Mine drainage crews clear settled coal and ore sludge from sumps by shovel and loader, with people standing in the mud. They need a self-propelled sump-cleaning machine on tracks that gathers the sludge, lifts it and pumps it away through the mine's pipe. One driver works it from levers at the machine or by radio.

It goes down in the cage and drives along low roadways to sumps with soft, wet floors. Methane may be present, so all electrics must be flameproof to IEC 60079-1, and any stop button must cut the main power. Power comes by trailing cable. The mine's pipe is DN80, 88.9 mm outside, and its valves jam on thick stones. Repairs are done underground with hand tools, a hoist and a welding set, so wearing parts must come out without stripping the machine.

The builder expects to sell 40 a year.

| Need | Target or limit |
|---|---|
| Sludge moved | 30 m³/h |
| Pressure into the pipe | 45 bar |
| Supply | 1,140 V three-phase, 75 kW of installed motor power |
| Length, at its longest | 6.5 m |
| Height | 1.9 m |
| Width, travelling | 1.6 m |
| Mass with oil, without sludge | 7 t |
| Mean ground pressure, working | 100 kPa |
| Change of slope at a ramp | 15° |
| Strip cleaned from one stand | 2 m wide, to 100 mm below the tracks |
| Thickest stone let into the pump | 25 mm |
| Works cost | USD 90,000 |

---

**45 bar through a DN80 pipe**

The pressure settles the pump. 30 m³/h at 45 bar is 37.5 kW of useful work, half the installed power. A centrifugal pump would need several stages, all running in grit. A screw pump at about 6 bar a stage would need eight, with a long rubber stator to wear out. I take two pistons that push by turns. They move slowly, and their wearing parts are simple.

The material cylinders are 203.2 mm honed tube with an 800 mm stroke, so each stroke sweeps 25.9 l. At 23 strokes a minute that is 35.8 m³/h, and the cylinders must fill to 84% to give 30. At 45 bar a piston needs 4.5 MPa × 32,430 mm² = 146 kN. The rams are 100/56 mm, fed on their rod sides with their full sides linked, so that one pushes while the other draws. The rod side has 5,390 mm², which calls for 271 bar. The pump stops at 290.

At 110 l/min those 271 bar are 50 kW of oil, or about 55 kW at the shaft, where the main pump's regulator is set. Scraper and agitator take 14 kW and the small gear pump 3, which makes 72 of the 75. Tracks at full pull would add 8 kW at the sprockets, or about 11 at the shaft, and make 83. So the regulator slows the rams as soon as the main pump and the pump for tracks, boom and scraper together take 71 kW.

One flameproof motor drives three oil pumps in line, and every other drive runs on oil. A flameproof motor for each drive would cost more and bring many more cable entries. This choice serves the cost limit.

Four M20 tie rods clamp the cylinders between the bowl and the water box. The push is off centre, so the nearest rod takes 146/4 + 146 × 130 × 150/(2 × 150² + 2 × 60²) = 91 kN, or 371 MPa. Grade 10.9 bears that once, but it pulses with the strokes. So each rod needs a preload above 91 kN, and its torque and fatigue are still to be worked out.

**A valve that stones can't hold open**

Ball valves stay open when a stone sits in them. I use an S-shaped tube that swings 69° between the two bores, with a hardened cutting ring made to shear what lies in the way. Its price is a large side load. At 45 bar the 222 mm ring seat is thrust off with 174 kN at 230 mm from the swing axis. This 40 kN·m tilts the tube, and bearings 0.70 m apart take 57 kN each. The 100 mm shaft enters its boss 100 mm from the rear bearing's middle, where it bends with 58 MPa.

Two 50 mm cylinders throw the tube, one each way. At 160 bar and the shortest lever, 101 mm, each gives 3.2 kN·m. I estimate the need at 2.5.

The tube is the one piece I have cast. Its passage narrows from 190 to 92 mm while it shifts sideways by 230, and rolled segments would put weld seams in the path of the grit. Forty a year carry one pattern, but no forging dies.

A bolted grate with 20 mm slots covers the bowl under the hopper. It keeps thick stones out and fingers away from the agitator, whose paddles push sludge toward the bores.

**Gathering and reaching**

A 60 l bucket would have to dip 500 times an hour. A continuous scraper keeps up more easily. Two opposed spirals bring the sludge to the middle, and a round-link chain with 22 flights drags it up a trough into the hopper. At 75 rpm the chain runs at 0.87 m/s. With the head at floor level the trough rises at up to 41.5°. Sludge lying level against each flight, 113 mm high, is then about 2.1 l, if little slips through the 60 mm gap that each flight leaves for the chain, and 4.3 flights a second make 33 m³/h. At the lowest reach the trough rises at 46° and would bring only 28. There the driver opens the scraper's valve fully, which is set for 85 rpm: 28 × 85/75 = 31.7 m³/h, for 2 kW more. Lifting 60 kg of sludge takes only about 45 N·m at the top shaft. The rest of the motor's 1,100 N·m is for friction and for breaking settled mud.

The boom slews 30° each way on a worm drive, which holds itself. An 80 mm cylinder lifts it. With the boom and its sludge, about 0.76 t, all counted at the head, the load is 13 kN·m. At 200 bar the cylinder gives 66 kN·m at its worst angle. It stands on a swivel on the slew axis, so that it turns with the boom. The swivel is high enough for the nose to clear an 18° ramp.

**What carries it, and how long it gets**

Four tyres with 0.05 m² of contact each would press with over 300 kPa. Steel tracks with 202 mm of shoe over 1,845 mm give 0.745 m². With 0.5 t of sludge aboard that is 86 kPa. The sprockets pull 2 × 3,500/0.216 = 32 kN. A 15° ramp needs 17 kN, and mud at 15% of the weight another 10.

The slurry pump with its rams is 3.1 m long. With the motor and oil pumps behind it the machine would be 7.2 m long. So the oil pumps go above the water box, mostly in a pocket of the oil tank, and the motor stands over the rear ends of the rams. Its weight at the rear also steadies the boom. Even if the boom's 0.76 t sat at the head, the other 5.3 t would only need their centre 0.34 m behind the idlers.

**Forty a year from plate**

Chassis, track frames, bowl, tank and boom are laser-cut plate, bent or rolled where needed and welded. Seats that must line up are bored after welding. S355 serves nearly everywhere. The trough floor, the scraper flights and the chain wheels are 450 HB wear plate. Tracks, travel drives, slew drive, hydraulic cylinders, oil pumps and valves are bought.

The supply goes through an isolator into a flameproof box with ground door faces. Stop buttons, methane relay and radio relay are in series with the contactor's coil, so a stop works whatever the valve boards do. Hoses to the scraper motor hang in a loop on the left that pays out as the boom moves. Two cables would lie 1 mm over the tank lid's front edge and chafe, so a strap holds them on a pad, 16 mm above it.

Assembly starts with the chassis and crawlers. The slurry pump comes down as one module, finished but for its swing cylinders, then the power unit and control box. The tank slides in from the left over the oil pumps. Hopper, turret, boom and delivery pipe follow.

For a new piston cup, a 230 mm spacer is unclamped from the rod and the piston is drawn back into the water box, under a screwed lid. Four 0.76 mm shims take up the cutting ring's wear.

**Against the brief**

- Sludge moved: to be tested, and missed while the machine also crawls at full pull. By calculation the scraper brings 33 m³/h at floor level and 31.7 at the lowest reach. There it must be measured before release, as slip through the flights' gaps can use up the 1.7 to spare. Thick sludge must fill the cylinders to 84%, or to 90% if friction brings the rams to 290 bar, where the regulator leaves 35.8 × 271/290 = 33.5 m³/h. At 45 bar a crawl at full pull leaves the rams about 71 − 14 − 11 = 46 of their 55 kW, or 44 with the faster scraper: 35.8 × 46/55 = 29.9 m³/h, or 28.6, even from full cylinders, and less in thick sludge.
- 45 bar: to be tested. The rams give 48 bar before seal friction.
- Supply: met at 72 kW on the motor's shaft, or 74 with the faster scraper. When the machine also crawls, slews or lifts, the regulator holds the shaft to 71 + 3 = 74.
- Length: met, 5.65 m with the boom level.
- Height: met, 1.72 m over the valves.
- Width: met, 1.37 m from the lifting pegs to the pipe clamps.
- Mass: met by estimate, 5.5 t dry and 6.0 t with oil. To be weighed.
- Ground pressure: met, 86 kPa.
- Ramp: met, 18°.
- Strip: met, 2.2 m wide at the lowest reach, about 120 mm below the tracks. At full slew one corner of the chute stands some 70 mm ahead of the hopper's mouth, so chute or mouth must be reshaped there before release, and spillage is to be tested.
- Stones: met, 20 mm slots.
- Flameproofing: to be tested. The methane sensor and the rams' two proximity switches stand outside the flameproof box, so they are ordered flameproof too. The lamps and the stop buttons are listed in aluminium, which IEC 60079-0 bars from such enclosures in methane mines, so they must be ordered in iron or steel. Stop: met for the motor, by the circuit; missed for the main power, as the contactor's line side and the 24 V supply stay live until the isolator is off.
- Control: met at the machine. Not shown by radio, as the model has a receiver but no transmitter yet; a flameproof one must be added. The levers work tracks, slew, lift, scraper and agitator. The slurry pump's two valves have only solenoids, so a flameproof switch beside the levers starts and stops the pump. After each start of the motor it must first be turned to off.
- Repairs: met for the piston cups, and for the scraper's bolted flights and its chain, which opens at a connector. The trough floor is welded in, and how to renew it underground is still to be worked out. Missed for the S-tube with its cutting ring, and for the plate that the ring slides on: the tube is 640 mm long and the bowl's opening behind the turret's shelf only 500, so hopper, boom and turret come off first. Missed too for the material cylinders, which are clamped in under the oil tank.
- Cost: not costed. One motor, one casting, cut plate and catalogue drives serve it, but parts and labour must be priced before release.

One more weak spot stays open: how tracks and scraper chain run in mud must be tested before release.

None of these changes is in the model that follows; all hold up its release:

1. Work out how every stop, the radio's too, can trip the mine's feeder through the trailing cable's pilot core.
2. Work out how the cutting ring and its plate can leave with the tube still in the bowl.
3. Ask the buyer whether turret and boom may come off for the tube, and the tank for the cylinders.
4. Ask the buyer whether 30 m³/h must also hold during a crawl at full pull. If so, the tracks must draw less or the motor exceed 75 kW.

design.py (build123d, millimetres) builds the pieces and their assembly, and ends with product, the parts list, where each made piece names the folder of its shop programs. Its other words: bodies: what moves as one, the first standing still; joins: how the copies of a body hold; joints: a tree, each at 0 in the pose drawn; stops: copies that meet at the end of a range; loops: pins that close a linkage; couples: gears, screws, belts and cables; rolls: how it runs on the floor; cables: drawn only; order: each copy with the way it comes from, and how far; show: about six seconds of the product at work; along: threaded on before the wire is fixed; digs: goes into the ground; yearly: how many are made in a year; spec: the ratings, loads, sizes and flows of such a product; drives: what moves each axis; tools: tool points with their payload. Part 1 of 6:

FILE: design.py
"""Tracked mine sump cleaner, 30 m3/h.

Two spirals gather the sludge, a scraper chain drags it up the boom into the hopper, and a twin-piston
pump with an S-tube sends it down the side pipe. One electric motor drives everything through oil.
x is forward with the slew axis at 0, +y is the machine's left, z is up from the floor.
"""

from contextlib import contextmanager
from functools import cache
from math import acos, asin, atan2, cos, degrees, dist, hypot, pi, radians, sin, tan

from build123d import *


# ---------------------------------------------------------------- stock and standards
T1, T5, T6, T8, T10 = 0.76, 4.76, 6.35, 7.94, 9.53  # sheet and plate, inch gauges
T13, T16, T19, T25, T38 = 12.7, 15.88, 19.05, 25.4, 38.1
GASKET_T, GASKET_SET = 2, 1.7  # rubber sheet, free and tightened
BEND_R = {T5: 6, T6: 10, T10: 12, T13: 22}  # inside radius on the brake
PITCH = {3: 0.5, 6: 1, 8: 1.25, 10: 1.5, 12: 1.75, 16: 2, 20: 2.5, 24: 3}  # ISO 261
NIPPLE, PORT = 10, 22
FINE = {NIPPLE: 1, PORT: 1.5}  # pitches of grease points and oil ports
CLEAR = {3: 3.4, 6: 6.6, 8: 9, 10: 11, 12: 13.5, 16: 17.5, 20: 22, 24: 25}  # ISO 273
HEX = {10: (16, 6.4, 8.4), 12: (18, 7.5, 10.8), 16: (24, 10, 14.8), 20: (30, 12.5, 18), 24: (36, 15, 21.5)}  # across flats, head, nut
WASHER = {8: (8.4, 16, 1.6), 16: (17, 30, 3), 20: (21, 37, 3)}  # ISO 7089: bore, outside, thickness
CAP = {3: (5.5, 2.5), 6: (10, 5), 8: (13, 6), 10: (16, 8), 12: (18, 10), 16: (24, 14), 20: (30, 17)}  # head, key
COUNTERSUNK = {16: (33.6, 10)}  # ISO 10642: head, key
KEY = {40: (12, 8, 5), 50: (14, 9, 5.5), 60: (18, 11, 7), 75: (20, 12, 7.5)}  # DIN 6885: width, height, depth in the shaft
RUN, PRESS, SHAFT_TIGHT, WELD_GAP, END_PLAY, GROUND = 0.08, 0.05, 0.03, 0.2, 0.5, 0.2
SMALL_PIN, BIG_PIN, PIN_HEAD, PIN_WASHER_D, MOTOR_EAR = 30, 40, 8, 56, 16
SIDES = RIGHT_SIDE, LEFT_SIDE = -1, 1
FORE, AFT, LEFT, RIGHT, UP, DOWN = (1, 0, 0), (-1, 0, 0), (0, 1, 0), (0, -1, 0), (0, 0, 1), (0, 0, -1)


def polar(radius, angle, centre=(0, 0)):
    return centre[0] + radius * cos(radians(angle)), centre[1] + radius * sin(radians(angle))


def circle_of(count, diameter, start=0, centre=(0, 0)):
    return [polar(diameter / 2, start + 360 * i / count, centre) for i in range(count)]


def grid(xs, ys):
    return [(x, y) for x in xs for y in ys]


def both(size, centre=0):
    return centre - size, centre + size


def middle(limits):
    return (limits[0] + limits[1]) / 2


# ---------------------------------------------------------------- crawlers
TRACK_Y, TRACK_W, TRACK_SLOT = 485, 230, 28  # widths
LINK, SPROCKET_TEETH, STRAIGHT_LINKS, LINK_PHASE, SHOE = 90, 15, 20.5, 0.75, 22
RETAINER = 12, 16  # seat of a pin's retainer
TRACK_R = LINK / 2 / sin(pi / SPROCKET_TEETH)
TREAD_R = TRACK_R * cos(pi / SPROCKET_TEETH) - SHOE - 0.1
AXLE_Z, IDLER_X = TRACK_R + SHOE, -535
SPROCKET_X = IDLER_X - STRAIGHT_LINKS * LINK
FRAME_OUT = 595
FRAME_HALF = FRAME_OUT - T13 - TRACK_Y  # half the room between a track frame's two plates
FRAME_IN = TRACK_Y - FRAME_HALF - T19
FRAME_REAR, FRAME_LOW, FRAME_HIGH, FRAME_ROOF, NOSE_X, NOSE_R, NOSE_SEAM = -2070, 62, 425, 417, -555, 160, -960
ROOF_FRONT, BULKHEAD_X, BULKHEAD_LOW = -760, -1240, 170
IDLER_SLOT = (-532, 130, 36)  # middle, length, height
OVAL_COVER_AT, OVAL_COVER, GREASE_COVER_AT, GREASE_COVER = (-1838, 250), (434, 200), (-881, 232), (150, 155)
OVAL_SCREWS = grid((-110, 0, 110), both(84)) + grid(both(198), [0])
GREASE_SCREWS = grid(both(58), (-60, 0, 60))
WASH_PLUG = -1312, 250
WASH_HOLES = grid((WASH_PLUG[0], -1200), both(87, WASH_PLUG[1])) + [(-1402, WASH_PLUG[1]), (-1072, 163)]
PEGS, PEG_D = grid((-2010, -1007), [385]), 40
ROLLER_XS, ROLLER_R, ROLLER_SEAT = (-1990, -1630, -1270, -910), 55, 20
ROLLER_Z = 2 * SHOE + ROLLER_R
ROLLER_RAIL_X, ROLLER_RAIL_W = (-2050, -850), 31.75
ROLLER_BOLT_Y = FRAME_HALF - ROLLER_RAIL_W / 2
GUIDE_X, GUIDE_HALF = (-760, -440), 30.2
TENSIONER_BOLTS = grid((BULKHEAD_X + 20, BULKHEAD_X + 60), [AXLE_Z])
DRIVE_PILOT, DRIVE_BOLTS, HUB_D, SPROCKET_BOLTS, SPROCKET_WEB = 180, circle_of(8, 220, 22.5), 230, circle_of(8, 262), 18
FRAME_PAD, FRAME_PADS, FRAME_PAD_BOLTS = (80, 300), grid((-2150, -1700, -1400, -850), [270]), grid([0], both(120))
FRAME_BOLTS = [(x + dx, z + dz) for x, z in FRAME_PADS for dx, dz in FRAME_PAD_BOLTS]

# ---------------------------------------------------------------- chassis
CHASSIS_OUT = FRAME_IN - T25  # pads hold the track frames off, so that the tracks run clear of the chassis
CHASSIS_IN = CHASSIS_OUT - T19
RAIL_Z, RAIL_Y, RAIL_W, RAIL_X = 510, 315, 80, (-2440, -790)
CROSS_TUBE, CROSS_TUBE_XS, CROSS_TUBE_Z = (152.4, 101.6), (-1950, -1000), 145
DECK_Z, DECK_X, DECK_HALF, DECK_LIP, DECK_RIB, DECK_RIB_XS = 685, (-3440, -2800), 535, 55, 60, (-3340, -2980, -2855)
BEARER, BEARERS = 50.8, ((-1116, 1), (-2180, -1))  # two tubes across the rails carry the tank: x, and the way their feet point
TANK_FOOT, TANK_FOOT_OUT, TANK_FOOT_BOLT = (130, RAIL_W), 40, (35, 20)
TANK_BOLTS = grid([x + way * (TANK_FOOT_OUT + TANK_FOOT_BOLT[0]) for x, way in BEARERS], both(TANK_FOOT_BOLT[1], RAIL_Y))

# ---------------------------------------------------------------- slurry pump
BORE_Y, BORE_Z, VALVE_Z, STROKE, PISTON_OUT = 130, 380, 570, 800, (350, 450)
SWING_R, SWING_HALF = hypot(BORE_Y, VALVE_Z - BORE_Z), degrees(atan2(BORE_Y, VALVE_Z - BORE_Z))
BORES = grid(both(BORE_Y), [BORE_Z])
LINER_D, LINER_BORE, LINER_SEAT, PORT_D = 228.6, 203.2, 12, 196  # 8 inch honed tube
BOWL_REAR, BOWL_FRONT, BOWL_R, BOWL_HALF = -750, -45, 335, 445  # rear plate's inner face, front plate's outer face
BOWL_Z = RAIL_Z  # the round bottom hangs under the swing axis, and leaves the S-tube more room than the grate lets a stone be thick
BOWL_BACK = BOWL_REAR - T25
SHELF_Z = 825
FLANGE_Z = SHELF_Z - T25
BOWL_TOP = FLANGE_Z - T16
GREASE_LINE, BOWL_GUSSET_Z = (-385, 745), 520  # where the line to the outlet bearing passes the rear plate
BOWL_FOOT_X, BOWL_FOOT_Y, BOWL_BOLTS = -985, (275, 445), grid((-915, -830), [RAIL_Y])
BOWL_FOOT_T = T38  # the swing cylinders' anchors stand on the feet
SPECTACLE_T, SPECTACLE_BOLTS = 25, [(0, 255), (0, 430), (-255, 460), (255, 460)]
LINER_RING, RING_GROOVE = (215.5, 3.53), (222.6, 4.763, 2.8)  # O-ring 2-268; its groove's outside, width and depth
TIE_RODS, TIE_ROD = grid(both(150), [535]) + grid(both(60), [235]), 1075  # grade 10.9
BOX_X, BOX_HALF, BOX_Z, BOX_FLOOR, BOX_RIM = (-2150, -1760), 255, (205, 590), 262, 520
BOX_BOLTS, BOX_GUSSET_XS = grid((-2005, -1850), [RAIL_Y]), (-2080, -1925)
BOX_LID_Y, BOX_DRAIN_Z, BOX_FILLER = -215, BOX_FLOOR + 12, 60  # the lid slides out to the right, under the oil pumps
BOX_LID_SCREWS = grid(both((BOX_X[1] - BOX_X[0] - T38) / 2), [BOX_LID_Y])
RAM_PILOT, RAM_FLANGE, RAM_BOLTS, RAM_ROD, RAM_LENGTH, PISTON_HOME = 110, 30, grid(both(65), both(65)), 56, 980, -1723
RAM_SWITCH = 120  # from the flange: the piston covers the proximity switch up to the end of its stroke
PISTON_BODY, PISTON_CUP, PISTON_SPIGOT, ROD_SOCKET = 70, 50, 140, 20
# With its spacer out and the rod clamped to the stem, a ram draws its piston right into the water box, where the cup is changed.
PISTON_STEM, ROD_SPACER, SPACER_BORE, ROD_COLLAR = 102, 230, 63.5, 33
ROD_END = -PISTON_STEM - ROD_SPACER - ROD_COLLAR
WEAR_RING, RING_SPIGOT, RING_SPRING, RING_SQUEEZE, SOCKET_LENGTH = 45, 222, 10, 2, 45
S_ARM_X, S_END_X, JOURNAL_LENGTH, JOURNAL_D = -660, -150, 80, 120
SOCKET_DEPTH = BOWL_REAR + SPECTACLE_T + WEAR_RING + RING_SPRING - S_ARM_X + SOCKET_LENGTH
JOURNAL_SEAT, JOURNAL_SLEEVE = 106, 72  # bore and length of the wear sleeve
SLEEVE_PLAY, STUB_PLAY = 0.3, 0.2  # off the two chromed journals, as ground: chrome and press fits take up half of it
S_INLET, S_OUTLET, S_WALLS = 190, 92, (24, 14)  # the wall tapers from inlet to outlet
S_RIB_HALF, S_RIB_TOP, S_RIB_KNEE, S_RIB_R, S_RIB_LENGTH, ROOT_GAP = 72, (10, 20), (90, -102), 90, 148, 0.7  # the ribs dip under the agitator
# At 45 bar the inlet tilts the S-tube with 40 kN m, or 57 kN across each bearing. The shaft enters its boss round, where it bends with 58 MPa.
S_SHAFT, S_SQUARE, S_BOSS_D, S_BOSS_LENGTH, S_PILOT, S_WASHER_D = 100, 70, 140, 90, 40, 120
S_START_X, SHIMS = S_ARM_X + T38, 4  # taking out a shim draws the cutting ring up as it wears
REAR_HOUSING_D, REAR_HOUSING_BOLTS, REAR_BUSH_D, SHAFT_SEAL_W, HOUSING_FLANGE = 145, circle_of(4, 180, 45), 120, 12, 20
OUTLET_D, OUTLET_BOLTS, OUTLET_BUSH_D, OUTLET_GREASE = 165, circle_of(6, 205), 135, polar(75, 30)
OUTLET_SEAT_X, OUTLET_SEAL, OUTLET_BUSH, REAR_BUSH, THRUST_FLANGE = S_END_X + JOURNAL_LENGTH + 2, 16, 46, 95, (REAR_HOUSING_D, 6)
OUTLET_IN, REAR_GREASE_X = BOWL_FRONT - OUTLET_SEAT_X + OUTLET_SEAL + OUTLET_BUSH, -825
GLAND_RING_T, GLAND_RING_SCREWS, WIPER, CUP_LIP = 16, circle_of(8, 150, 7.5), (130, 10), 0.6
SWING_ARM_X, SWING_ARM, SWING_ARM_TIP, SWING_ANCHOR, SWING_EYE = -865, 130, 32, (405, 640), 30
SWING_LENGTHS, ANCHOR_GRIP, ARM_GRIP = (330, 480), SWING_EYE + 2 * (END_PLAY + T16), 2 * (T19 + SWING_EYE) + 3 * END_PLAY  # eye to eye
S_SHAFT_LENGTH = S_START_X - END_PLAY - SWING_ARM_X + ARM_GRIP - SHIMS * T1
S_SQUARES = (0, ARM_GRIP), (S_SHAFT_LENGTH + END_PLAY - S_BOSS_LENGTH + S_PILOT, S_SHAFT_LENGTH)
DRAIN_X, DRAIN_D, DRAIN_NECK, DRAIN_COVER_D, DRAIN_BOLTS = -640, 100, (114, 56), 175, circle_of(4, 146, 45)  # at the lowest line, under the cutting ring
AGITATOR_AT, AGITATOR_D, AGITATOR_BORE, AGITATOR_Y = (-470, 590), 63.5, 25.4, (-303, 320)
AGITATOR_STUB, AGITATOR_BUSH, AGITATOR_SHAFT, AGITATOR_SEAL = 35, 45, (32, 70), (47, 7)  # the shaft's seat: diameter, depth; the seals: outside, width
AGITATOR_PAD, AGITATOR_PAD_PLUG, STUB_PILOT, STUB_FLANGE, STUB_SCREWS = (130, 19), 30, (50, 6), 12, circle_of(3, 104, 90)
AGITATOR_GLAND, GLAND_SEAL_ZS, SPOT_FACE, SOCKET_PLAY = (140, 36), (0, 23), 1, 0.3  # the loose socket lets the rotor find its line
AGITATOR_PILOT, AGITATOR_BOLTS, AGITATOR_PIN_Y, AGITATOR_RING = 82.55, grid(both(53), [0]), 292, (63, 10)  # SAE A
PLUG_WELDS = grid((-590, -120), [740]) + [(-120, 540)]  # they hold the left cheek flat on the shell
PADDLE_YS, PADDLE_R, PADDLE_W, PADDLE_PITCH = (250, 240, 230), 98, 90, 45  # three a side, of opposite hands, push the sludge toward the ports

# ---------------------------------------------------------------- hopper and delivery pipe
HOPPER_Z = FLANGE_Z + 2 * T10
HOPPER_X, HOPPER_HALF, HOPPER_FOOT, HOPPER_HEEL = (-858, -243), 450, 385, -715
HOPPER_CREASE, HOPPER_NOSE, HOPPER_TOP, HOPPER_PEAK = 1025, 1048, 1428, -830
HOPPER_BOLTS, HOPPER_FLANGE_REAR, RIM = grid((-680, -480, -280), both(420)), -765, 22
GRATE_SLOT, GRATE_PITCH, GRATE_SLOTS = (102, 20), (112, 30), (4, 22)  # a fixed guard to ISO 13857: nothing moves within 120 of its top
PIPE_D, PIPE_WALL, COLLAR_D, COLLAR_LIP, COLLAR, PIPE_BEND_R = 88.9, 5.5, 108, 12, 20, 150  # DN80, schedule 40
PIPE_GASKET, GASKET_SEAT, LIP_TAPER = (82, 9.4), (98, 4), 15  # bore and free width; diameter and depth in each collar; the flanks that draw the joint shut
STRUT, STRUT_TUBE, U_BOLT_SPAN = 222, 50.8, 102
CHASSIS_STRUT, CHEEK_REACH = STRUT + FRAME_IN - CHASSIS_OUT, STRUT + FRAME_IN - BOWL_R - T8 - 2 * T16
HANGER_W, HANGER_RISE, HANGER_BOLTS, STRUT_RISE = 80, 100, grid(both(22), [0]), 15
CHEEK_STRUT = CHEEK_REACH / cos(radians(STRUT_RISE))
PIPE_Y = -(FRAME_IN + STRUT + T10 + PIPE_D / 2)
CROSS_PIPE_X = BOWL_FRONT + STRUT + T10 + PIPE_D / 2
OUTLET_X = CROSS_PIPE_X - PIPE_BEND_R - COLLAR
CROSS_JOINT_Y = PIPE_Y + PIPE_BEND_R + COLLAR
PIPE_JOINT_X, PIPE_END_X, STRUT_XS, CROSS_STRUT_Y, CLAMP_LUG, CLAMP_EAR = -312, -3130, (-2845, -90), -400, 78, 18

# ---------------------------------------------------------------- turret and lift
SLEW_POSE, SLEW_HALF, BOOM_POSE, LIFT_RANGE = -5, 30, 36.5, (-4.7, 32.5)  # the lift goes from end to end of its cylinder
SHELF_X, SHELF_BOLTS, SHELF_NUTS = (-240, 230), grid([10], (*both(410), *both(326))), grid((-182, -85), both(410))
GUARD_R, GUARD_H, TABLE_R, TABLE_Z, SLEW_BORE = 225, 97, 228, 929, 170
SLEW_STOP_ANGLE, SLEW_STOP_R, SLEW_STOP_W = 145, 204, 90
SLEW_BOLTS, TABLE_BOLTS = [polar(183, a) for a in (0, 135, 180, 225, 270, 315)], circle_of(8, 240, 22.5)
WORM_ANGLE, WORM_R, WORM_Z, WORM_END, SLEW_FOOT = 55, 165, 50, 165, 22
PIVOT, TOP_SHAFT_AT = (10, 1054), (40, 1325)
SWIVEL_Z, SWIVEL_BLOCK, LIFT_FOOT = (204, 304), (63.5, 50.8), (85, 240)  # the nose clears a ramp of 18 degrees
LIFT_EYE, LIFT_LUG_Y, LIFT_BORE, LIFT_ROD_D, LIFT_LENGTHS = (1100, -190), 60, 80, 45, (712, 1192)
KING_GRIP, FOOT_GRIP, ROD_GRIP = SWIVEL_Z[1] - SWIVEL_Z[0] + 2 * (END_PLAY + T25), SWIVEL_BLOCK[1] + 2 * T16, 2 * (LIFT_LUG_Y + T16)

# ---------------------------------------------------------------- boom: x down the boom from the top shaft, z square to it
BOOM_LENGTH, BOOM_HALF, BOOM_EDGE, BOOM_END, BOOM_SEAM = 1900, 160, 175, 1790, 630
BOOM_IN, BOOM_GRIP = BOOM_HALF - T10, 2 * (BOOM_HALF + END_PLAY + T25)
TROUGH_R, WAIST, WAIST_R, FLOOR_START = 186, (1000, -108), 200, (-20, -189)
PIVOT_IN_BOOM = polar(dist(PIVOT, TOP_SHAFT_AT), degrees(atan2(PIVOT[1] - TOP_SHAFT_AT[1], PIVOT[0] - TOP_SHAFT_AT[0])) + BOOM_POSE)
FLOOR_SLOPE = degrees(asin(TROUGH_R / dist(WAIST, (BOOM_LENGTH, 0))) + atan2(WAIST[1], BOOM_LENGTH - WAIST[0]))
FLOOR_END = polar(TROUGH_R, 270 - FLOOR_SLOPE, (BOOM_LENGTH, 0))
PIVOT_TUBE_D, PIVOT_BUSH_D, PIVOT_BUSH = 63.5, 50, 50
CHUTE, CHUTE_CORNER = ((-21, -198), (-127, -379)), (-128, -172)
STAY_Z, STAY_D, STAY_PROUD, RETURN_GUIDE_X = 63, 44.45, 6, (230, 1690)
CROSS_STAYS = grid((695, 1180, 1635), [STAY_Z])
HEAD_HALF, SHROUD_ARC, HEAD_LOBE = 495, (129, 308), 95
SHROUD_OPEN = sum(SHROUD_ARC) / 2 - 180
CHAIN_LINKS, CHAIN_WIRE, CHAIN_PITCH, CHAIN_LINK, CHAIN_POCKETS, FLIGHT_EVERY = 90, 14, 50, (78, 48), 7, 4  # DIN 22252 round link
CHAIN_R = hypot(CHAIN_PITCH / sin(pi / 2 / CHAIN_POCKETS), CHAIN_WIRE / cos(pi / 2 / CHAIN_POCKETS)) / 2  # where the links bend, as in DIN 22256
POCKET_FLOOR = (CHAIN_R ** 2 - (CHAIN_PITCH + CHAIN_WIRE) ** 2 / 4) ** 0.5 - CHAIN_WIRE / 2
TOOTH_R, GROOVE_R, RETURN_Z = 125, 62, STAY_Z + STAY_D / 2 + T38 + CHAIN_WIRE / 2
FLIGHT, FLIGHT_EAR = (295, 73), (30, 40)  # width, and height from the chain's middle; the ears reach in past the chain: half the gap between them, depth
CONNECTOR, CONNECTOR_BOLTS = (16, 64, 52), grid(both(18), [38])  # the lug of a flight connector: thickness, width, height
CORE_D, CORE_BORE, CORE_HALF, STUB_IN, STUB_BOLT_Y = 88.9, 63.5, 440, 110, 390
SPIRAL_R, SPIRAL_PITCH, SPIRAL_START, SPIRAL_HALVES = 180, 180, 164, 3
BEARING_BORE, BEARING_D, BEARING_W, SEAL_BORE, SEAL_D, SEAL_W = 50, 90, 23, 60, 80, 10  # 22210
HOUSING_PILOT, TOP_SPIGOT, FOOT_SPIGOT, MUD_SEAL_W = 110, 12, 52, 13  # the spiral tube ends 3 off the mud seal and shields it
FOOT_FLANGE, FOOT_FLANGE_BOLTS, FOOT_COVER_D, FOOT_COVER_SCREWS = (184, 12), circle_of(6, 162, 30), 140, circle_of(4, 123, 45)
TOP_FLANGE, TOP_FLANGE_BOLTS, TOP_BOSS, TOP_COVER_SCREWS = (300, 13), circle_of(6, 255, 0), (215, 45), circle_of(6, 185, 0)
SLIDE_OUT = BOOM_HALF + T13
TOP_FACE, FOOT_FACE, COVER_SPIGOT, COVER_T = SLIDE_OUT + TOP_BOSS[1], HEAD_HALF + FOOT_FLANGE[1], 12, 12
TOP_BEARING_Y, FOOT_BEARING_Y = TOP_FACE - COVER_SPIGOT - BEARING_W, FOOT_FACE - COVER_SPIGOT - BEARING_W
TOP_SHAFT_END, FLOAT = TOP_BEARING_Y + BEARING_W - END_PLAY, 2  # the left bearing floats so far each way in its seat
SCRAPER_SHAFT, SCRAPER_HUB, SCRAPER_STUB, STUB_LENGTH, STUB_KEY, ADAPTER = SEAL_BORE, 120, 40, 82, 70, 165
STUB_Y, HUB_SCREW_ZS = TOP_BEARING_Y + FLOAT + BEARING_W, both(42)
SCRAPER_KEYS = (SCRAPER_SHAFT, 100, 0), (SCRAPER_STUB, STUB_KEY, STUB_Y + STUB_LENGTH / 2)  # shaft, length, middle
SCRAPER_PILOT, SCRAPER_BOLTS = 125, circle_of(4, 160, 15)  # ISO 3019-2
GEAR_HUB_D, GEAR_HUB_SCREW, GEAR_SLEEVE, ADAPTER_BORE = 66, 24, (100, 48), 120
SLIDE_BOLTS, SLIDE_SLOT, SLIDE_END = [(275, -55), (320, 55)], 150, 458
HOOD_R, HOOD_END, HOOD_START, HOOD_SCREWS = 250, 147, 193, [polar(170, a) for a in (62, 120, 180)]
TAKE_UP_X, TAKE_UP_LUG_X, TAKE_UP_Y, TAKE_UP_HALF, TAKE_UP_SCREW = (400, 510), 552, 192, 58, 200

# ---------------------------------------------------------------- power unit: IEC 280 motor, SAE D pump flange
MOTOR_X, MOTOR_Y, MOTOR_H, MOTOR_SHAFT, MOTOR_SPIGOT = -2700, -250, 280, (75, 140), 450
MOTOR_Z = DECK_Z + MOTOR_H
MOTOR_FEET, MOTOR_FOOT_T = grid(both(228.5), (-190, -558)), 35
MOTOR_FLANGE_T, MOTOR_BOLTS = 24, circle_of(8, 500, 22.5)  # FF500 of IEC 60072-1, with plain holes
BELL_FLANGE_D, BELL_NOSE_D, BELL_R, BELL_LENGTH, BELL_WINDOW, BELL_WINDOW_ANGLE = 570, 410, 165, 185, 105, 142
PUMP_X = MOTOR_X + BELL_LENGTH + 2 * T25
PUMP_PILOT, PUMP_FLANGE, PUMP_BOLTS, PUMP_SHAFT = 152.4, 25, grid(both(80.8), both(80.8)), (50, 68)
SUCTIONS, SUCTION_Z, SUCTION_STUB = ((-2130, 114.3), (-1800, 88.9)), 715, 70  # x, diameter
GEAR_PORT_X, GEAR_SUCTION = -1604, (34.925, 3.4)

# ---------------------------------------------------------------- oil tank and what it carries
TANK_X, TANK_Y, TANK_Z = (-2205, -1080), (-600, 330), (RAIL_Z + T38 + BEARER, 1555)
POCKET_X, POCKET_Y, POCKET_Z, TANK_CORNER = -1345, -20, 1200, 50  # the pumps' room
FILTER_AT, FILTER_HOLE, FILTER_SCREWS, BREATHER_AT = (-2030, -400), 140, circle_of(4, 180, 45), (-1760, -450)
MANIFOLD_AT, MANIFOLD, MANIFOLD_BOLTS = (-1338, -80), (260, 176, 75), grid(both(112), both(65))
VALVE_X, VALVE_BODY, VALVE_SCREWS = 60, 30, grid(both(23), both(27))  # ISO 4401-05; the two valves face opposite ways
VALVE_P_X, VALVE_WORK, VALVE_T, VALVE_PORT_D = VALVE_X + 16.7, (VALVE_X + 1.6, 10.3), (VALVE_X - 9.5, -23.8), 11
GALLERY_ZS, RETURN_GALLERY_Y, FITTING = (19, 56), -31, 34
RELIEF_T, RELIEF_SINK, RELIEF_SCREWS = 60, 11, [(-32, 19), (-32, 58), (32, 58)]
MANHOLE_AT, MANHOLE, MANHOLE_SCREWS = (-315, 1260), (250, 270), grid(both(105), (-110, 0, 110))
PAD, PAD_SCREWS, PAD_FOOT = (160, 40), grid(both(65), [0]), 8
CABLE_PAD_AT, CABLE_GROOVES, CABLE_GROOVE = (-1110, -310), both(20), (11, 10)  # the grooves' width and depth
COOLER_Z, COOLER_YS, COOLER_DROP, COOLER_PORT = 1320, (-480, -200), 75, 190
ACCUMULATOR_X, ACCUMULATOR_ZS, GREASER_AT = -2030, (850, 1080), (-1790, 900)
LAMP_YS, LAMP_Z, LAMP_BRACKET, LAMP_STUD_X = (-490, 470), 1425, (150, 90), 105
STOP_ATS, STOP_HEIGHT = ((-535, 1280), (530, 1310)), 84
CONSOLE_X, CONSOLE_W, CONSOLE_Z, BANK_BOLTS = -1700, 250, (1200, 1440), grid(both(235), both(45))
BANK_Y, BANK_PORT_YS, SPOOL_PITCH = 470, (20, 48), 53
GAUGE_AT, GAUGE_XS, TAIL_LAMP_AT, GAS_SENSOR_AT, JUNCTION_AT = (-1310, 295), both(45), (-2175, -515), (-1480, 285), (-1750, 255)
JUNCTION, RETURN_STUB_AT, RETURN_STUB = (100, 110, 50), (-530, 1515), (60.33, 60)
DROP_PIPE_Z, DROP_SLOPE = RETURN_STUB_AT[1] - 12, 45  # inside the tank, over the return stub's hole
LEVEL_GLASS_X, LEVEL_GLASS_ZS, TANK_DRAIN_AT, START_AT, PUMP_SWITCH_AT = -1880, (1220, 1474), (-1480, 630), (-1775, 1440), (-1680, 1440)
RATING_AT, RATING_PLATE = (-1232, 1105), (195, 175)
PLATES = {"Service plate": ((-1237, 935), (190, 155)), "Approval plate": ((-1275, 810), (115, 80))}
PLATE_PIN, PLATE_PINS, KICK_STRIP, SIGN_AT, SIGN = 4, grid(both(86), both(76)), 56, (-895, 1562), (128, 48)

# ---------------------------------------------------------------- flameproof control box
CABINET, DOOR = (540, 420, 280), (590, 480)  # length, height, depth
CABINET_AT = (-3120, 100, DECK_Z + T38 + CABINET[1] / 2)  # middle of the back wall, inside
DOOR_SCREWS = grid((-278, -93, 93, 278), both(222)) + grid(both(278), [0])
CABINET_FOOT_XS, CABINET_BOLT_YS = both(292), (140, 354)
DOOR_FLANGE_T, DOOR_T, ANTENNA_AT, EARTH_AT = T16 - 2 * GROUND, T19 - 2 * GROUND, (-130, -150), (0, -20)  # the ground faces are the flame path
GEAR = {"Vacuum contactor": ((140, 60), (190, 230, 170)), "Power supply": ((140, -130), (190, 100, 120)), "Radio receiver": ((-130, -150), (160, 70, 50))}
BOARD, BOARD_T, BOARD_ATS, BOARD_HOLES, STANDOFF = (170, 110), 1.6, ((-130, -20), (-130, 125)), grid(both(79), both(49)), 12
BOARD_PLUGS = {"supply": (62, -46), "valves": (-20, -46), "bus": (-42, 46), "inputs": (35, 46)}
GLAND_THREADS, GLAND_PITCH, GLAND_SHANK, GLAND_ZS, GLAND_DEPTH = (50, 32), 1.5, 22, both(100), 205  # rear and front entries, threaded as IEC 60079-1 asks
GLAND_BOSS, GLAND_SPIGOT = (80, 20), 70
HINGE_YS, HINGE_SCREWS, HINGE_LEAF, HINGE_PIN, HANDLE_AT, HANDLE_SCREWS = both(130), both(42), (100, 6), 8, (-235, 60), grid([0], both(75))
ISOLATOR, ISOLATOR_AT, ISOLATOR_PADS, ISOLATOR_ENTRY_YS = (220, 160, 140), (135, 100), grid(both(70), [0]), both(36)  # length, width, height; x and z on the box's top
ISOLATOR_REACH = CABINET[2] + DOOR_FLANGE_T + DOOR_T + 13 - ISOLATOR_AT[1] - ISOLATOR[1] / 2


# ---------------------------------------------------------------- features
def outline(*corners, mode=Mode.ADD):
    """A polygon in the open sketch. A third number rounds that corner, or chamfers it if negative."""
    points = []
    for before, here, after in zip(corners[-1:] + corners[:-1], corners, corners[1:] + corners[:1]):
        corner = Vector(here[:2])
        if len(here) > 2 and here[2] < 0:
            points += [corner - (Vector(other[:2]) - corner).normalized() * here[2] for other in (before, after)]
        else:
            points.append(corner)
    face = Face(Wire.make_polygon(points))
    for x, y, radius in (c for c in corners if len(c) > 2 and c[2] > 0):
        face = face.fillet_2d(radius, [face.vertices().sort_by_distance((x, y, 0))[0]])
    add(face, mode=mode)


def mirrored(*corners):
    """The corners, then their mirror images below the x axis."""
    return [*corners, *((x, -y, *rest) for x, y, *rest in corners[::-1])]


def strip(thickness, *path):
    """The section of a bent sheet in the open sketch. The metal lies left of the path; a third number is that bend's inside radius."""
    points = [Vector(p[:2]) for p in path]
    ways = [(b - a).normalized() for a, b in zip(points, points[1:])]
    near, far = [], []
    for given, point, before, after in zip(path, points, ways[:1] + ways, ways + ways[-1:]):
        mitre = Vector(-before.Y - after.Y, before.X + after.X) * (thickness / (1 + before.dot(after)))
        turn, inside = before.cross(after).Z, given[2] if len(given) > 2 else BEND_R[thickness]
        near.append((point.X, point.Y, (inside + thickness * (turn > 0)) * (abs(turn) > 1e-9)))
        far.append((point.X + mitre.X, point.Y + mitre.Y, (inside + thickness * (turn < 0)) * (abs(turn) > 1e-9)))
    outline(*near, *far[::-1])


def sector(inner, outer, start, end, mode=Mode.ADD):
    """Part of a ring in the open sketch, counter-clockwise from start to end."""
    arcs = [Edge.make_three_point_arc(*(polar(r, a) for a in (start, (start + end) / 2, end))) for r in (inner, outer)]
    add(Face(Wire([*arcs, *(Edge.make_line(polar(inner, a), polar(outer, a)) for a in (start, end))])), mode=mode)


def box(xs, ys, radius=0, mode=Mode.ADD):
    """A rectangle between limits in the open sketch."""
    outline((xs[0], ys[0], radius), (xs[1], ys[0], radius), (xs[1], ys[1], radius), (xs[0], ys[1], radius), mode=mode)


def holes(diameter, points=((0, 0),), origin=(0, 0)):
    """Round holes in the open sketch."""
    with Locations(*((x + origin[0], y + origin[1]) for x, y in points)):
        Circle(diameter / 2, mode=Mode.SUBTRACT)


def keyway(shaft):
    """A hub's bore and keyway (toward +x) in the open sketch."""
    width, height, depth = KEY[shaft]
    holes(shaft)
    box((0, shaft / 2 + height - depth + 0.3), both((width + RUN) / 2), mode=Mode.SUBTRACT)


def block(xs, ys, zs, mode=Mode.ADD):
    """A block between limits on the open part."""
    with Locations((xs[0], ys[0], zs[0])):
        Box(xs[1] - xs[0], ys[1] - ys[0], zs[1] - zs[0], align=Align.MIN, mode=mode)


def boss(diameter, length, *places, mode=Mode.ADD):
    """Cylinders on the open part that rise from their places."""
    with Locations(*places):
        Cylinder(diameter / 2, length, align=(Align.CENTER, Align.CENTER, Align.MIN), mode=mode)


def bore(diameter, depth, *places):
    """Holes in the open part that sink from their places."""
    with Locations(*places):
        Cylinder(diameter / 2, depth, align=(Align.CENTER, Align.CENTER, Align.MAX), mode=Mode.SUBTRACT)


def drilled(diameter, depth, *places):
    """Blind holes in the open part that end in a drill's point."""
    bore(diameter, depth, *places)
    with Locations(*(place * Pos(0, 0, -depth) for place in places)):
        Cone(0, diameter / 2, 0.3 * diameter, align=(Align.CENTER, Align.CENTER, Align.MAX), mode=Mode.SUBTRACT)


def tapped(size, depth, *places):
    """Blind threads in the open part, with the tap drill three pitches deeper."""
    bore(size, depth, *places)
    bore(round(size - PITCH[size], 1), depth + 3 * PITCH[size], *places)


def ported(size, depth, passage, *places):
    """Fine threads in the open part, whose tap drill runs on as a passage."""
    bore(size, depth, *places)
    drilled(size - FINE[size], passage, *places)


def ring_grooves(z):
    """The O-ring groove round each of the pump's bores, in that face of the open part."""
    outside, width, depth = RING_GROOVE
    with Locations(*over(at(z=z - depth), BORES)):
        add(Solid.make_cylinder(outside / 2, depth) - Solid.make_cylinder(outside / 2 - width, depth), mode=Mode.SUBTRACT)


def keyseat(shaft, start, end):
    """A milled keyseat on the +x side of the open part, which lies along z."""
    width, _, depth = KEY[shaft]
    with Locations(Plane.YZ.offset(shaft / 2 - depth) * Pos(0, (start + end) / 2)):
        add(Solid.extrude(Face(stadium(end - start, width)).rotate(Axis.Z, 90), (0, 0, 2 * depth)), mode=Mode.SUBTRACT)


def stadium(length, width):
    """The rim of a slot along x."""
    r, a = width / 2, (length - width) / 2
    return Wire([Edge.make_line((-a, -r), (a, -r)), Edge.make_three_point_arc((a, -r), (a + r, 0), (a, r)),
                 Edge.make_line((a, r), (-a, r)), Edge.make_three_point_arc((-a, r), (-a - r, 0), (-a, -r))])


def rolled_hole(diameter, radius, angle, z):
    """The room of a hole that has its diameter at that radius of a plate rolled about z, with edges square to the plate."""
    facing, r = Plane((0, 0, z), UP, polar(1, angle)), diameter / 2
    return Solid.make_loft([Wire([Edge.make_ellipse(r, r * h / radius, facing.offset(h))]) for h in (radius - 46, radius + 20)], ruled=True)


def at(x=0, y=0, z=0, way=UP):
    """A place whose own z points that way. Facing fore, aft or right its own y is up."""
    return Location(Plane((x, y, z), {FORE: LEFT, AFT: RIGHT}.get(way, FORE), way))


def over(place, points, z=0):
    return [place * Pos(x, y, z) for x, y in points]


def flank(y0, y1, x=0, z=0):
    """The place of a plate that is drawn in side view and fills y0 to y1."""
    return at(x, max(y0, y1), z, RIGHT)


# ---------------------------------------------------------------- families of plain pieces
def flat(length, width, thickness, radius=0, hole=0, points=()):
    """A rectangular plate about its middle, with one size of hole."""
    with BuildPart() as part:
        with BuildSketch():
            box(both(length / 2), both(width / 2), radius)
            if points:
                holes(hole, points)
        extrude(amount=thickness)
    return part.part


def disc(diameter, thickness, centre=0, hole=0, points=()):
    """A disc, ring or length of tube on z = 0."""
    with BuildPart() as part:
        with BuildSketch():
            Circle(diameter / 2)
            if centre:
                holes(centre)
            if points:
                holes(hole, points)
        extrude(amount=thickness)
    return part.part


def box_tube(width, height, wall, length):
    with BuildPart() as part:
        with BuildSketch():
            RectangleRounded(width, height, 2 * wall)
            RectangleRounded(width - 2 * wall, height - 2 * wall, wall, mode=Mode.SUBTRACT)
        extrude(amount=length)
    return part.part


def bush(outside, inside, length, flange=None, greased_at=None):
    """A bronze bush for a seat of that size, with lead-ins. A flange (diameter, thickness) lies under z = 0."""
    r = (outside + PRESS) / 2
    foot = [(inside / 2, -flange[1], -1), (flange[0] / 2, -flange[1], -1), (flange[0] / 2, 0), (r, 0)] if flange else [(inside / 2, 0, -1), (r, 0, -1)]
    with BuildPart() as part:
        with BuildSketch(Plane.XZ):
            outline(*foot, (r, length, -1), (inside / 2, length, -1))
        revolve(axis=Axis.Z)
        if greased_at:
            bore(8, r, at(r, 0, greased_at, FORE))
    return part.part


def pin(size, grip):
    """A headed pivot pin, its head under z = 0 and an M12 thread in its tip for the keeper washer."""
    r, tip = (size - RUN) / 2, grip + END_PLAY
    with BuildPart() as part:
        with BuildSketch(Plane.XZ):
            outline((0, -PIN_HEAD), (size / 2 + 8, -PIN_HEAD, -1.5), (size / 2 + 8, 0), (r, 0), (r, tip, -1.5), (0, tip))
        revolve(axis=Axis.Z)
        tapped(12, 24, at(z=tip))
    return part.part


def parallel_key(shaft, length):
    """DIN 6885 A, lying in its keyseat on a shaft along z."""
    width, height, depth = KEY[shaft]
    with BuildPart() as part:
        with BuildSketch(Plane.YZ.offset(shaft / 2 - depth)):
            SlotOverall(length, width, rotation=90)
        extrude(amount=height)
    return part.part


def lip_seal(inside, outside, width):
    """ISO 6194, as it stands free: the lip under the shaft's size and the rim over the seat's."""
    r0, r1 = inside / 2, outside / 2 + 0.1
    with BuildPart() as part:
        with BuildSketch(Plane.XZ):
            outline((r0 + 2, 0), (r1, 0), (r1, width), (r1 - 2, width), (r1 - 2, 2), (r0 + 3, 2), (r0 + 2, width - 1), (r0 - 0.4, width - 3))
        revolve(axis=Axis.Z)
    return part.part


def hex_bolt(size, length):
    flats, head, _ = HEX[size]
    with BuildPart() as part:
        with BuildSketch():
            RegularPolygon(flats / 2, 6, major_radius=False)
        extrude(amount=head)
        boss(size, length, at(way=DOWN))
    return part.part


def cap_screw(size, length):
    head, key = CAP[size]
    with BuildPart() as part:
        boss(head, size, at())
        boss(size, length, at(way=DOWN))
        with BuildSketch(Plane.XY.offset(size)):
            RegularPolygon(key / 2, 6, major_radius=False)
        extrude(amount=-0.55 * size, mode=Mode.SUBTRACT)
    return part.part


def countersunk_screw(size, length):
    head, key = COUNTERSUNK[size]
    with BuildPart() as part:
        with BuildSketch(Plane.XZ):
            outline((0, 0), (0, -length), (size / 2, -length), (size / 2, (size - head) / 2), (head / 2, 0))
        revolve(axis=Axis.Z)
        with BuildSketch():
            RegularPolygon(key / 2, 6, major_radius=False)
        extrude(amount=-0.3 * size, mode=Mode.SUBTRACT)
    return part.part


def hex_nut(size):
    flats, _, height = HEX[size]
    with BuildPart() as part:
        with BuildSketch():
            RegularPolygon(flats / 2, 6, major_radius=False)
            holes(size)
        extrude(amount=height)
    return part.part


def lock_nut(size):
    """ISO 7040, with a nylon ring."""
    flats, _, height = HEX[size]
    with BuildPart() as part:
        add(hex_nut(size))
        with Locations((0, 0, height)):
            add(disc(0.9 * flats, 0.3 * size, size))
    return part.part


def set_screw(size, length):
    with BuildPart() as part:
        boss(size, length, at(way=DOWN))
        with BuildSketch():
            RegularPolygon(size / 4, 6, major_radius=False)
        extrude(amount=-0.45 * size, mode=Mode.SUBTRACT)
    return part.part


def washer(size):
    hole, outside, thickness = WASHER[size]
    return disc(outside, thickness, hole)


def o_ring(inside, cord):
    with BuildPart() as part:
        Torus((inside + cord) / 2, cord / 2)
    return part.part


def make_drain_plug():
    """DIN 910, with its sealing ring."""
    with BuildPart() as part:
        boss(PORT, 14, at(way=DOWN))
        boss(27, 5, at())
        with BuildSketch():
            RegularPolygon(9.5, 6, major_radius=False)
        extrude(amount=13)
    return part.part


def make_pin_washer():
    return disc(PIN_WASHER_D, T6, CLEAR[12])


# ================================================================ crawlers
def track_pins():
    """The pins of one track in side view, about the sprocket's axis."""
    half, run, points = STRAIGHT_LINKS + SPROCKET_TEETH / 2, STRAIGHT_LINKS * LINK, []
    for i in range(round(2 * half)):
        back, u = divmod(i + LINK_PHASE, half)
        x, y = (u * LINK, TRACK_R) if u < STRAIGHT_LINKS else polar(TRACK_R, 90 - (u - STRAIGHT_LINKS) * 360 / SPROCKET_TEETH, (run, 0))
        points.append((run - x, -y) if back else (x, y))
    return points


def make_track():
    pins = track_pins()
    shoes = [Pos((a[0] + b[0]) / 2, (a[1] + b[1]) / 2) * Rot(0, 0, degrees(atan2(b[1] - a[1], b[0] - a[0]))) for a, b in zip(pins, pins[1:] + pins[:1])]
    with BuildPart() as part:
        with BuildSketch() as links:
            with Locations(*shoes):
                outline((-LINK / 2, -SHOE + 0.1), (LINK / 2, -SHOE + 0.1), (LINK / 2, 14), (12, 14), (9, SHOE), (-9, SHOE), (-12, 14), (-LINK / 2, 14))
            with Locations(*pins):
                Circle(SHOE - 1)
        for s in SIDES:
            extrude(Pos(0, 0, s * TRACK_SLOT / 2) * links.sketch, amount=(TRACK_W - TRACK_SLOT) / 2, dir=(0, 0, s))
        bore(*RETAINER, *(at(x, y, s * TRACK_W / 2, (0, 0, s)) for x, y in pins for s in SIDES))
        boss(24, TRACK_SLOT, *((x, y, -TRACK_SLOT / 2) for x, y in pins))  # bushes
    return part.part


def make_track_pin_retainer():
    with BuildPart() as part:
        boss(19, 3, at())
        boss(RETAINER[0] + SHAFT_TIGHT, RETAINER[1] - 1, at(way=DOWN))
    return part.part


def make_sprocket():
    with BuildPart() as part:
        with BuildSketch():
            Circle(TRACK_R + 11.5)
            with PolarLocations(TRACK_R, SPROCKET_TEETH, start_angle=90 + (1 - LINK_PHASE) * 360 / SPROCKET_TEETH):
                outline((-12.5, -9), (14, -32), (14, 32), (-12.5, 9), mode=Mode.SUBTRACT)
        extrude(amount=TRACK_SLOT / 2 - 2, both=True)
        boss(2 * TREAD_R, 70, at(z=-35))
        bore(330, 35 - SPROCKET_WEB, at(z=35), at(z=-35, way=DOWN))
        bore(HUB_D + 0.2, 70, at(z=35))
        bore(CLEAR[12], 70, *over(at(z=35), SPROCKET_BOLTS))
    return part.part


def make_travel_motor():
    seat = -FRAME_HALF
    with BuildPart() as part:
        with BuildSketch(Plane.XZ):
            outline((0, -215), (80, -215, 10), (80, -125), (DRIVE_PILOT / 2 - 0.05, -125, -2), (DRIVE_PILOT / 2 - 0.05, seat), (130, seat), (130, -75), (75, -75), (75, 40), (0, 40))
        revolve(axis=Axis.Z)
        block(both(62), both(50), (-250, -215))  # counterbalance valve
        boss(28, 14, *(at(-62, y, -232, AFT) for y in both(24)))
        bore(12, 22.3, *over(at(z=seat, way=DOWN), DRIVE_BOLTS))
    return part.part


def make_travel_hub():
    web, r = -SPROCKET_WEB, HUB_D / 2
    with BuildPart() as part:
        with BuildSketch(Plane.XZ):
            outline((75.05, -74.5), (r, -74.5), (r, web - 22), (145, web - 22), (145, web), (r, web), (r, 105, 10), (85, 105), (85, 113, 4), (0, 113), (0, 40.5), (75.05, 40.5))
        revolve(axis=Axis.Z)
        bore(12, 22, *over(at(z=web), SPROCKET_BOLTS))
        bore(16, 4, *over(at(z=113), circle_of(2, 100, 60)))  # oil plugs
    return part.part


def make_idler():
    with BuildPart() as part:
        with BuildSketch(Plane.XZ):
            outline(*mirrored((25.05, 61), (55, 61), (60, 14), (160, 14), (165, 50), (TREAD_R, 50), (TREAD_R, 12), (TREAD_R + 9, 10)))
        revolve(axis=Axis.Z)
    return part.part


def make_idler_fork():
    half = FRAME_HALF - 0.3
    with BuildPart() as part:
        boss(50, 2 * half, at(z=-half))
        for s in SIDES:
            block(both(45), both(GUIDE_HALF - 0.2), sorted((s * 61.3, s * half)))
            block((-255, -45), both(22), sorted((s * 61.3, s * 77)))
        block((-255, -215), both(22), both(77))
        bore(12, 28, at(z=half))
    return part.part


def make_track_tensioner():
    rear, half = BULKHEAD_X - IDLER_X, FRAME_HALF - 0.3
    with BuildPart() as part:
        with BuildSketch():
            outline((rear + 80, 0), (-255, 0), (-255, 20), (-300, 20), (-300, 33), (-400, 33), (-400, 60), (-412, 60), (-412, 37), (rear + 92, 37), (rear + 92, 60), (rear + 80, 60))
            with Locations(*((-424 - 35.4 * i, 47) for i in range(6))):  # recoil spring
                Circle(12.5)
        revolve(axis=Axis.X)
        block((rear, rear + 80), both(GUIDE_HALF - 0.2), (-FRAME_HALF, half))
        boss(18, 45, at(GREASE_COVER_AT[0] - IDLER_X, 0, 25))  # grease valve
        bore(16, 30, *(at(x - IDLER_X, 0, -FRAME_HALF, DOWN) for x, _ in TENSIONER_BOLTS))
    return part.part


def make_roller():
    with BuildPart() as part:
        with BuildSketch(Plane.XZ):
            outline(*mirrored((20.05, 62), (ROLLER_R + 0.1, 62, -4), (ROLLER_R + 0.1, 12), (ROLLER_R + 9, 10)))
        revolve(axis=Axis.Z)
    return part.part


def make_roller_axle():
    with BuildPart() as part:
        boss(40, 2 * ROLLER_BOLT_Y, at(z=-ROLLER_BOLT_Y))
        for s in SIDES:
            block(both(28), both(ROLLER_SEAT), sorted((s * 62.3, s * (FRAME_HALF - 1))))
        bore(CLEAR[12], 2 * ROLLER_SEAT, *(at(0, ROLLER_SEAT, z, LEFT) for z in both(ROLLER_BOLT_Y)))
    return part.part


def track_frame_nose():
    """The front of both plates of a track frame, in the open sketch."""
    outline((FRAME_REAR, FRAME_LOW), (NOSE_SEAM, FRAME_LOW), (NOSE_X, AXLE_Z - NOSE_R), (NOSE_X, AXLE_Z + NOSE_R), (-750, FRAME_HIGH), (FRAME_REAR, FRAME_HIGH))
    with Locations((NOSE_X, AXLE_Z)):
        Circle(NOSE_R)


def track_outside(*limits):
    """The outer plate or its nose, which are butt-welded."""
    with BuildPart() as part:
        with BuildSketch():
            track_frame_nose()
            with Locations((IDLER_SLOT[0], AXLE_Z)):
                SlotOverall(*IDLER_SLOT[1:], mode=Mode.SUBTRACT)
            with Locations(OVAL_COVER_AT):
                SlotOverall(OVAL_COVER[0] - 80, OVAL_COVER[1] - 80, mode=Mode.SUBTRACT)
            with Locations(GREASE_COVER_AT):
                RectangleRounded(76, 110, 15, mode=Mode.SUBTRACT)
            holes(8, OVAL_SCREWS, OVAL_COVER_AT)
            holes(8, GREASE_SCREWS, GREASE_COVER_AT)
            holes(15, WASH_HOLES)
            holes(28, [WASH_PLUG])
            holes(PEG_D + WELD_GAP, PEGS)
            box(limits, (0, 2 * AXLE_Z), mode=Mode.INTERSECT)
        extrude(amount=T13)
    return part.part


def make_track_outer_plate():
    return track_outside(SPROCKET_X, NOSE_SEAM)


def make_track_nose():
    return track_outside(NOSE_SEAM, 0)


def make_track_inner_plate():
    with BuildPart() as part:
        with BuildSketch():
            track_frame_nose()
            outline((SPROCKET_X, AXLE_Z - 150), (FRAME_REAR - 120, FRAME_LOW), (FRAME_REAR, FRAME_LOW), (FRAME_REAR, FRAME_HIGH), (FRAME_REAR - 120, FRAME_HIGH), (SPROCKET_X, AXLE_Z + 150))
            with Locations((SPROCKET_X, AXLE_Z)):
                Circle(150)
            holes(DRIVE_PILOT + 3, [(SPROCKET_X, AXLE_Z)])
            holes(CLEAR[12], DRIVE_BOLTS, (SPROCKET_X, AXLE_Z))
            holes(CLEAR[16], TENSIONER_BOLTS)
            holes(16, FRAME_BOLTS)
        extrude(amount=T19)
    return part.part


def make_track_roof():
    return flat(ROOF_FRONT - FRAME_REAR, 2 * FRAME_HALF, T10)


def make_track_bulkhead():
    return flat(2 * FRAME_HALF, FRAME_ROOF - T10 - BULKHEAD_LOW, T13, hole=60, points=[(0, 60)])


def make_track_slide_bar():
    return flat(T25, T25, ROOF_FRONT - FRAME_REAR - 40)


def make_idler_guide():
    return flat(T19, T19, GUIDE_X[1] - GUIDE_X[0])

def make_roller_rail():
    with BuildPart() as part:
        block(both(ROLLER_RAIL_W / 2), (0, T19), (0, ROLLER_RAIL_X[1] - ROLLER_RAIL_X[0]))
        bore(12, T19, *(at(0, T19, x - ROLLER_RAIL_X[0], LEFT) for x in ROLLER_XS))
    return part.part


def make_lifting_peg():
    with BuildPart() as part:
        with BuildSketch(Plane.XZ):
            outline((0, -T13), (PEG_D / 2, -T13, -1), (PEG_D / 2, 0), (PEG_D / 2 + 3, 0), (PEG_D / 2 + 3, 52), (29, 52), (29, 65, -3), (0, 65))
        revolve(axis=Axis.Z)
    return part.part


def make_oval_cover():
    with BuildPart() as part:
        with BuildSketch():
            SlotOverall(*OVAL_COVER)
            holes(CLEAR[8], OVAL_SCREWS)
        extrude(amount=T5)
    return part.part


def make_grease_cover():
    return flat(*GREASE_COVER, T5, 10, CLEAR[8], GREASE_SCREWS)


# ================================================================ chassis
def make_chassis_side():
    top, deck = RAIL_Z - T19, DECK_Z - T10
    with BuildPart() as part:
        with BuildSketch():
            outline((RAIL_X[1], top), (RAIL_X[1], 80, 30), (-2480, 80, 60), (-2640, 330, 120), (-3050, 470, 200), (-3200, 570, 200), (DECK_X[0] + 20, 630),
                    (DECK_X[0] + 20, deck), (DECK_X[1] - 20, deck), (-2756, 635), (RAIL_X[0] - 15, top))
            holes(256, [(SPROCKET_X, AXLE_Z)])
            holes(110, [(BULKHEAD_X + 40, AXLE_Z)])
            holes(CLEAR[16], FRAME_BOLTS)
        extrude(amount=T19)
    return part.part


def make_chassis_rail():
    with BuildPart() as part:
        with BuildSketch():
            box(RAIL_X, both(RAIL_W / 2))
            holes(16, BOX_BOLTS + BOWL_BOLTS + TANK_BOLTS, (0, -RAIL_Y))
        extrude(amount=T19)
    return part.part


def make_cross_tube():
    return box_tube(*CROSS_TUBE, T10, 2 * CHASSIS_IN)


def make_motor_deck():
    length = DECK_X[1] - DECK_X[0]
    with BuildPart() as part:
        with BuildSketch():
            strip(T10, (DECK_HALF, -DECK_LIP), (DECK_HALF, 0, 2 * T10), (-DECK_HALF, 0, 2 * T10), (-DECK_HALF, -DECK_LIP))
        extrude(amount=length)
        block(both(110, MOTOR_Y), (-T10, 0), (0, 50), Mode.SUBTRACT)  # room for the fan cowl
        bore(CLEAR[20], T10, *(at(MOTOR_Y + y, 0, MOTOR_X + x - DECK_X[0], LEFT) for y, x in MOTOR_FEET))
        bore(CLEAR[12], T10, *(at(y, 0, CABINET_AT[0] + x - DECK_X[0], LEFT) for x, y in grid(CABINET_FOOT_XS, CABINET_BOLT_YS)))
    return part.part


def make_deck_rib():
    return flat(2 * CHASSIS_IN, DECK_RIB, T13)


def make_frame_pad():
    return flat(*FRAME_PAD, T25, 8, CLEAR[16], FRAME_PAD_BOLTS)


# ================================================================ slurry pump: plates across the machine are drawn in y and z
def bowl_end(half):
    """The U of the bowl's end plates, in the open sketch."""
    with Locations((0, BOWL_Z)):
        Circle(BOWL_R + T8 + 8)
    box(both(half), (BOWL_Z, BOWL_TOP))
    box(both(2 * half), (BOWL_TOP, BOWL_TOP + BOWL_R), mode=Mode.SUBTRACT)


def make_bowl_rear_plate():
    with BuildPart() as part:
        with BuildSketch():
            bowl_end(BOWL_HALF)
            holes(LINER_BORE, BORES)
            holes(REAR_HOUSING_D, [(0, VALVE_Z)])
            holes(16, REAR_HOUSING_BOLTS, (0, VALVE_Z))
            holes(CLEAR[16], SPECTACLE_BOLTS)
            holes(20, TIE_RODS)
            holes(14, [(-GREASE_LINE[0], GREASE_LINE[1])])
        extrude(amount=T25)
        bore(LINER_D + 0.2, LINER_SEAT, *over(at(z=T25), BORES))
        ring_grooves(T25 - LINER_SEAT)
    return part.part


def make_bowl_front_plate():
    with BuildPart() as part:
        with BuildSketch():
            bowl_end(BOWL_R + T8 + 8)
            box((CROSS_STRUT_Y - 33, -BOWL_R), both(35, VALVE_Z), 5)
            holes(OUTLET_D, [(0, VALVE_Z)])
            holes(16, OUTLET_BOLTS, (0, VALVE_Z))
        extrude(amount=T19)
    return part.part


def make_bowl_shell():
    with BuildPart() as part:
        with BuildSketch():
            sector(BOWL_R, BOWL_R + T8, 180, 360)
            for s in SIDES:
                box(sorted((s * BOWL_R, s * (BOWL_R + T8))), (0, BOWL_TOP - BOWL_Z))
        extrude(amount=BOWL_FRONT - T19 - BOWL_REAR)
        for s, diameter in zip(SIDES, (AGITATOR_PAD_PLUG + WELD_GAP, AGITATOR_SHAFT[0] + 8)):
            bore(diameter, T8, at(s * (BOWL_R + T8), AGITATOR_AT[1] - BOWL_Z, AGITATOR_AT[0] - BOWL_REAR, (s, 0, 0)))
        add(rolled_hole(DRAIN_NECK[0] + WELD_GAP, BOWL_R, 270, DRAIN_X - BOWL_REAR), mode=Mode.SUBTRACT)
    return part.part


def bowl_cheek():
    """The doubler on each side of the bowl, in the open sketch."""
    outline((-660, BOWL_TOP), (-590, 650, 300), (-465, 535, 200), (-320, 520), (-270, 495, 100), (BOWL_FRONT - T19, 490), (BOWL_FRONT - T19, BOWL_TOP))


def make_right_cheek():
    with BuildPart() as part:
        with BuildSketch():
            bowl_cheek()
            holes(AGITATOR_PAD_PLUG + 2, [AGITATOR_AT])
        extrude(amount=T16)
    return part.part


def make_left_cheek():
    with BuildPart() as part:
        with BuildSketch():
            bowl_cheek()
            with Locations(AGITATOR_AT):
                Circle(AGITATOR_GLAND[0] / 2 + 14)
            holes(AGITATOR_PILOT, [AGITATOR_AT])
            holes(12, AGITATOR_BOLTS, AGITATOR_AT)
            holes(18, PLUG_WELDS)
        extrude(amount=T16)
        bore(AGITATOR_GLAND[0] + 2, SPOT_FACE, at(*AGITATOR_AT, T16))
        mirror(about=Plane.XZ, mode=Mode.REPLACE)
    return part.part


def make_bowl_flange():
    with BuildPart() as part:
        with BuildSketch():
            box((BOWL_BACK, 35), both(BOWL_HALF), 10)
            box((BOWL_REAR + 8, BOWL_FRONT - T19), both(BOWL_R), 5, Mode.SUBTRACT)
            holes(12, HOPPER_BOLTS)
            holes(16, SHELF_BOLTS)
            holes(CLEAR[16], SHELF_NUTS)
        extrude(amount=T16)
    return part.part


def make_bowl_foot():
    with BuildPart() as part:
        with BuildSketch():
            box((BOWL_FOOT_X, BOWL_BACK), BOWL_FOOT_Y)
            holes(CLEAR[16], BOWL_BOLTS)
        extrude(amount=BOWL_FOOT_T)
    return part.part


def make_foot_gusset():
    with BuildPart() as part:
        with BuildSketch():
            outline((0, 0), (110, 0), (110, 12), (15, BOX_Z[1] - RAIL_Z - T19), (0, BOX_Z[1] - RAIL_Z - T19))
        extrude(amount=T13)
    return part.part


def make_swing_anchor():
    height = SWING_ANCHOR[1] - RAIL_Z - BOWL_FOOT_T
    with BuildPart() as part:
        with BuildSketch():
            outline((-36, 0), (-36, -height + 40), (-55, -height), (36, -height), (36, 0))
            Circle(36)
            holes(SMALL_PIN)
        extrude(amount=T16)
    return part.part


def make_swivel_lug():
    with BuildPart() as part:
        with BuildSketch():
            outline((BOWL_FRONT, -60), (0, -38), (0, 38), (BOWL_FRONT, 60))
            Circle(38)
            holes(SMALL_PIN)
        extrude(amount=T25)
    return part.part


def make_bowl_keel():
    """Inside the bowl, it backs the swivel against the lift cylinder's thrust."""
    floor, front, top = BOWL_Z - (BOWL_R ** 2 - T19 ** 2 / 4) ** 0.5, BOWL_FRONT - T19, SWIVEL_Z[1] + T25
    with BuildPart() as part:
        with BuildSketch():
            outline((front, floor), (front, top), (front - 25, top), (front - 220, floor + 15), (front - 220, floor))
        extrude(amount=T19)
    return part.part


def make_drain_neck():
    (outside, length), r = DRAIN_NECK, DRAIN_D / 2
    with BuildPart() as part:
        with BuildSketch(Plane.XZ):
            outline((r, 0), (outside / 2, 0, -1), (outside / 2, length - 16), (DRAIN_COVER_D / 2, length - 16), (DRAIN_COVER_D / 2, length, -1), (r, length))
        revolve(axis=Axis.Z)
        bore(12, 16, *over(at(z=length), DRAIN_BOLTS))
    return part.part


def make_drain_cover():
    return disc(DRAIN_COVER_D, T10, 0, CLEAR[12], DRAIN_BOLTS)
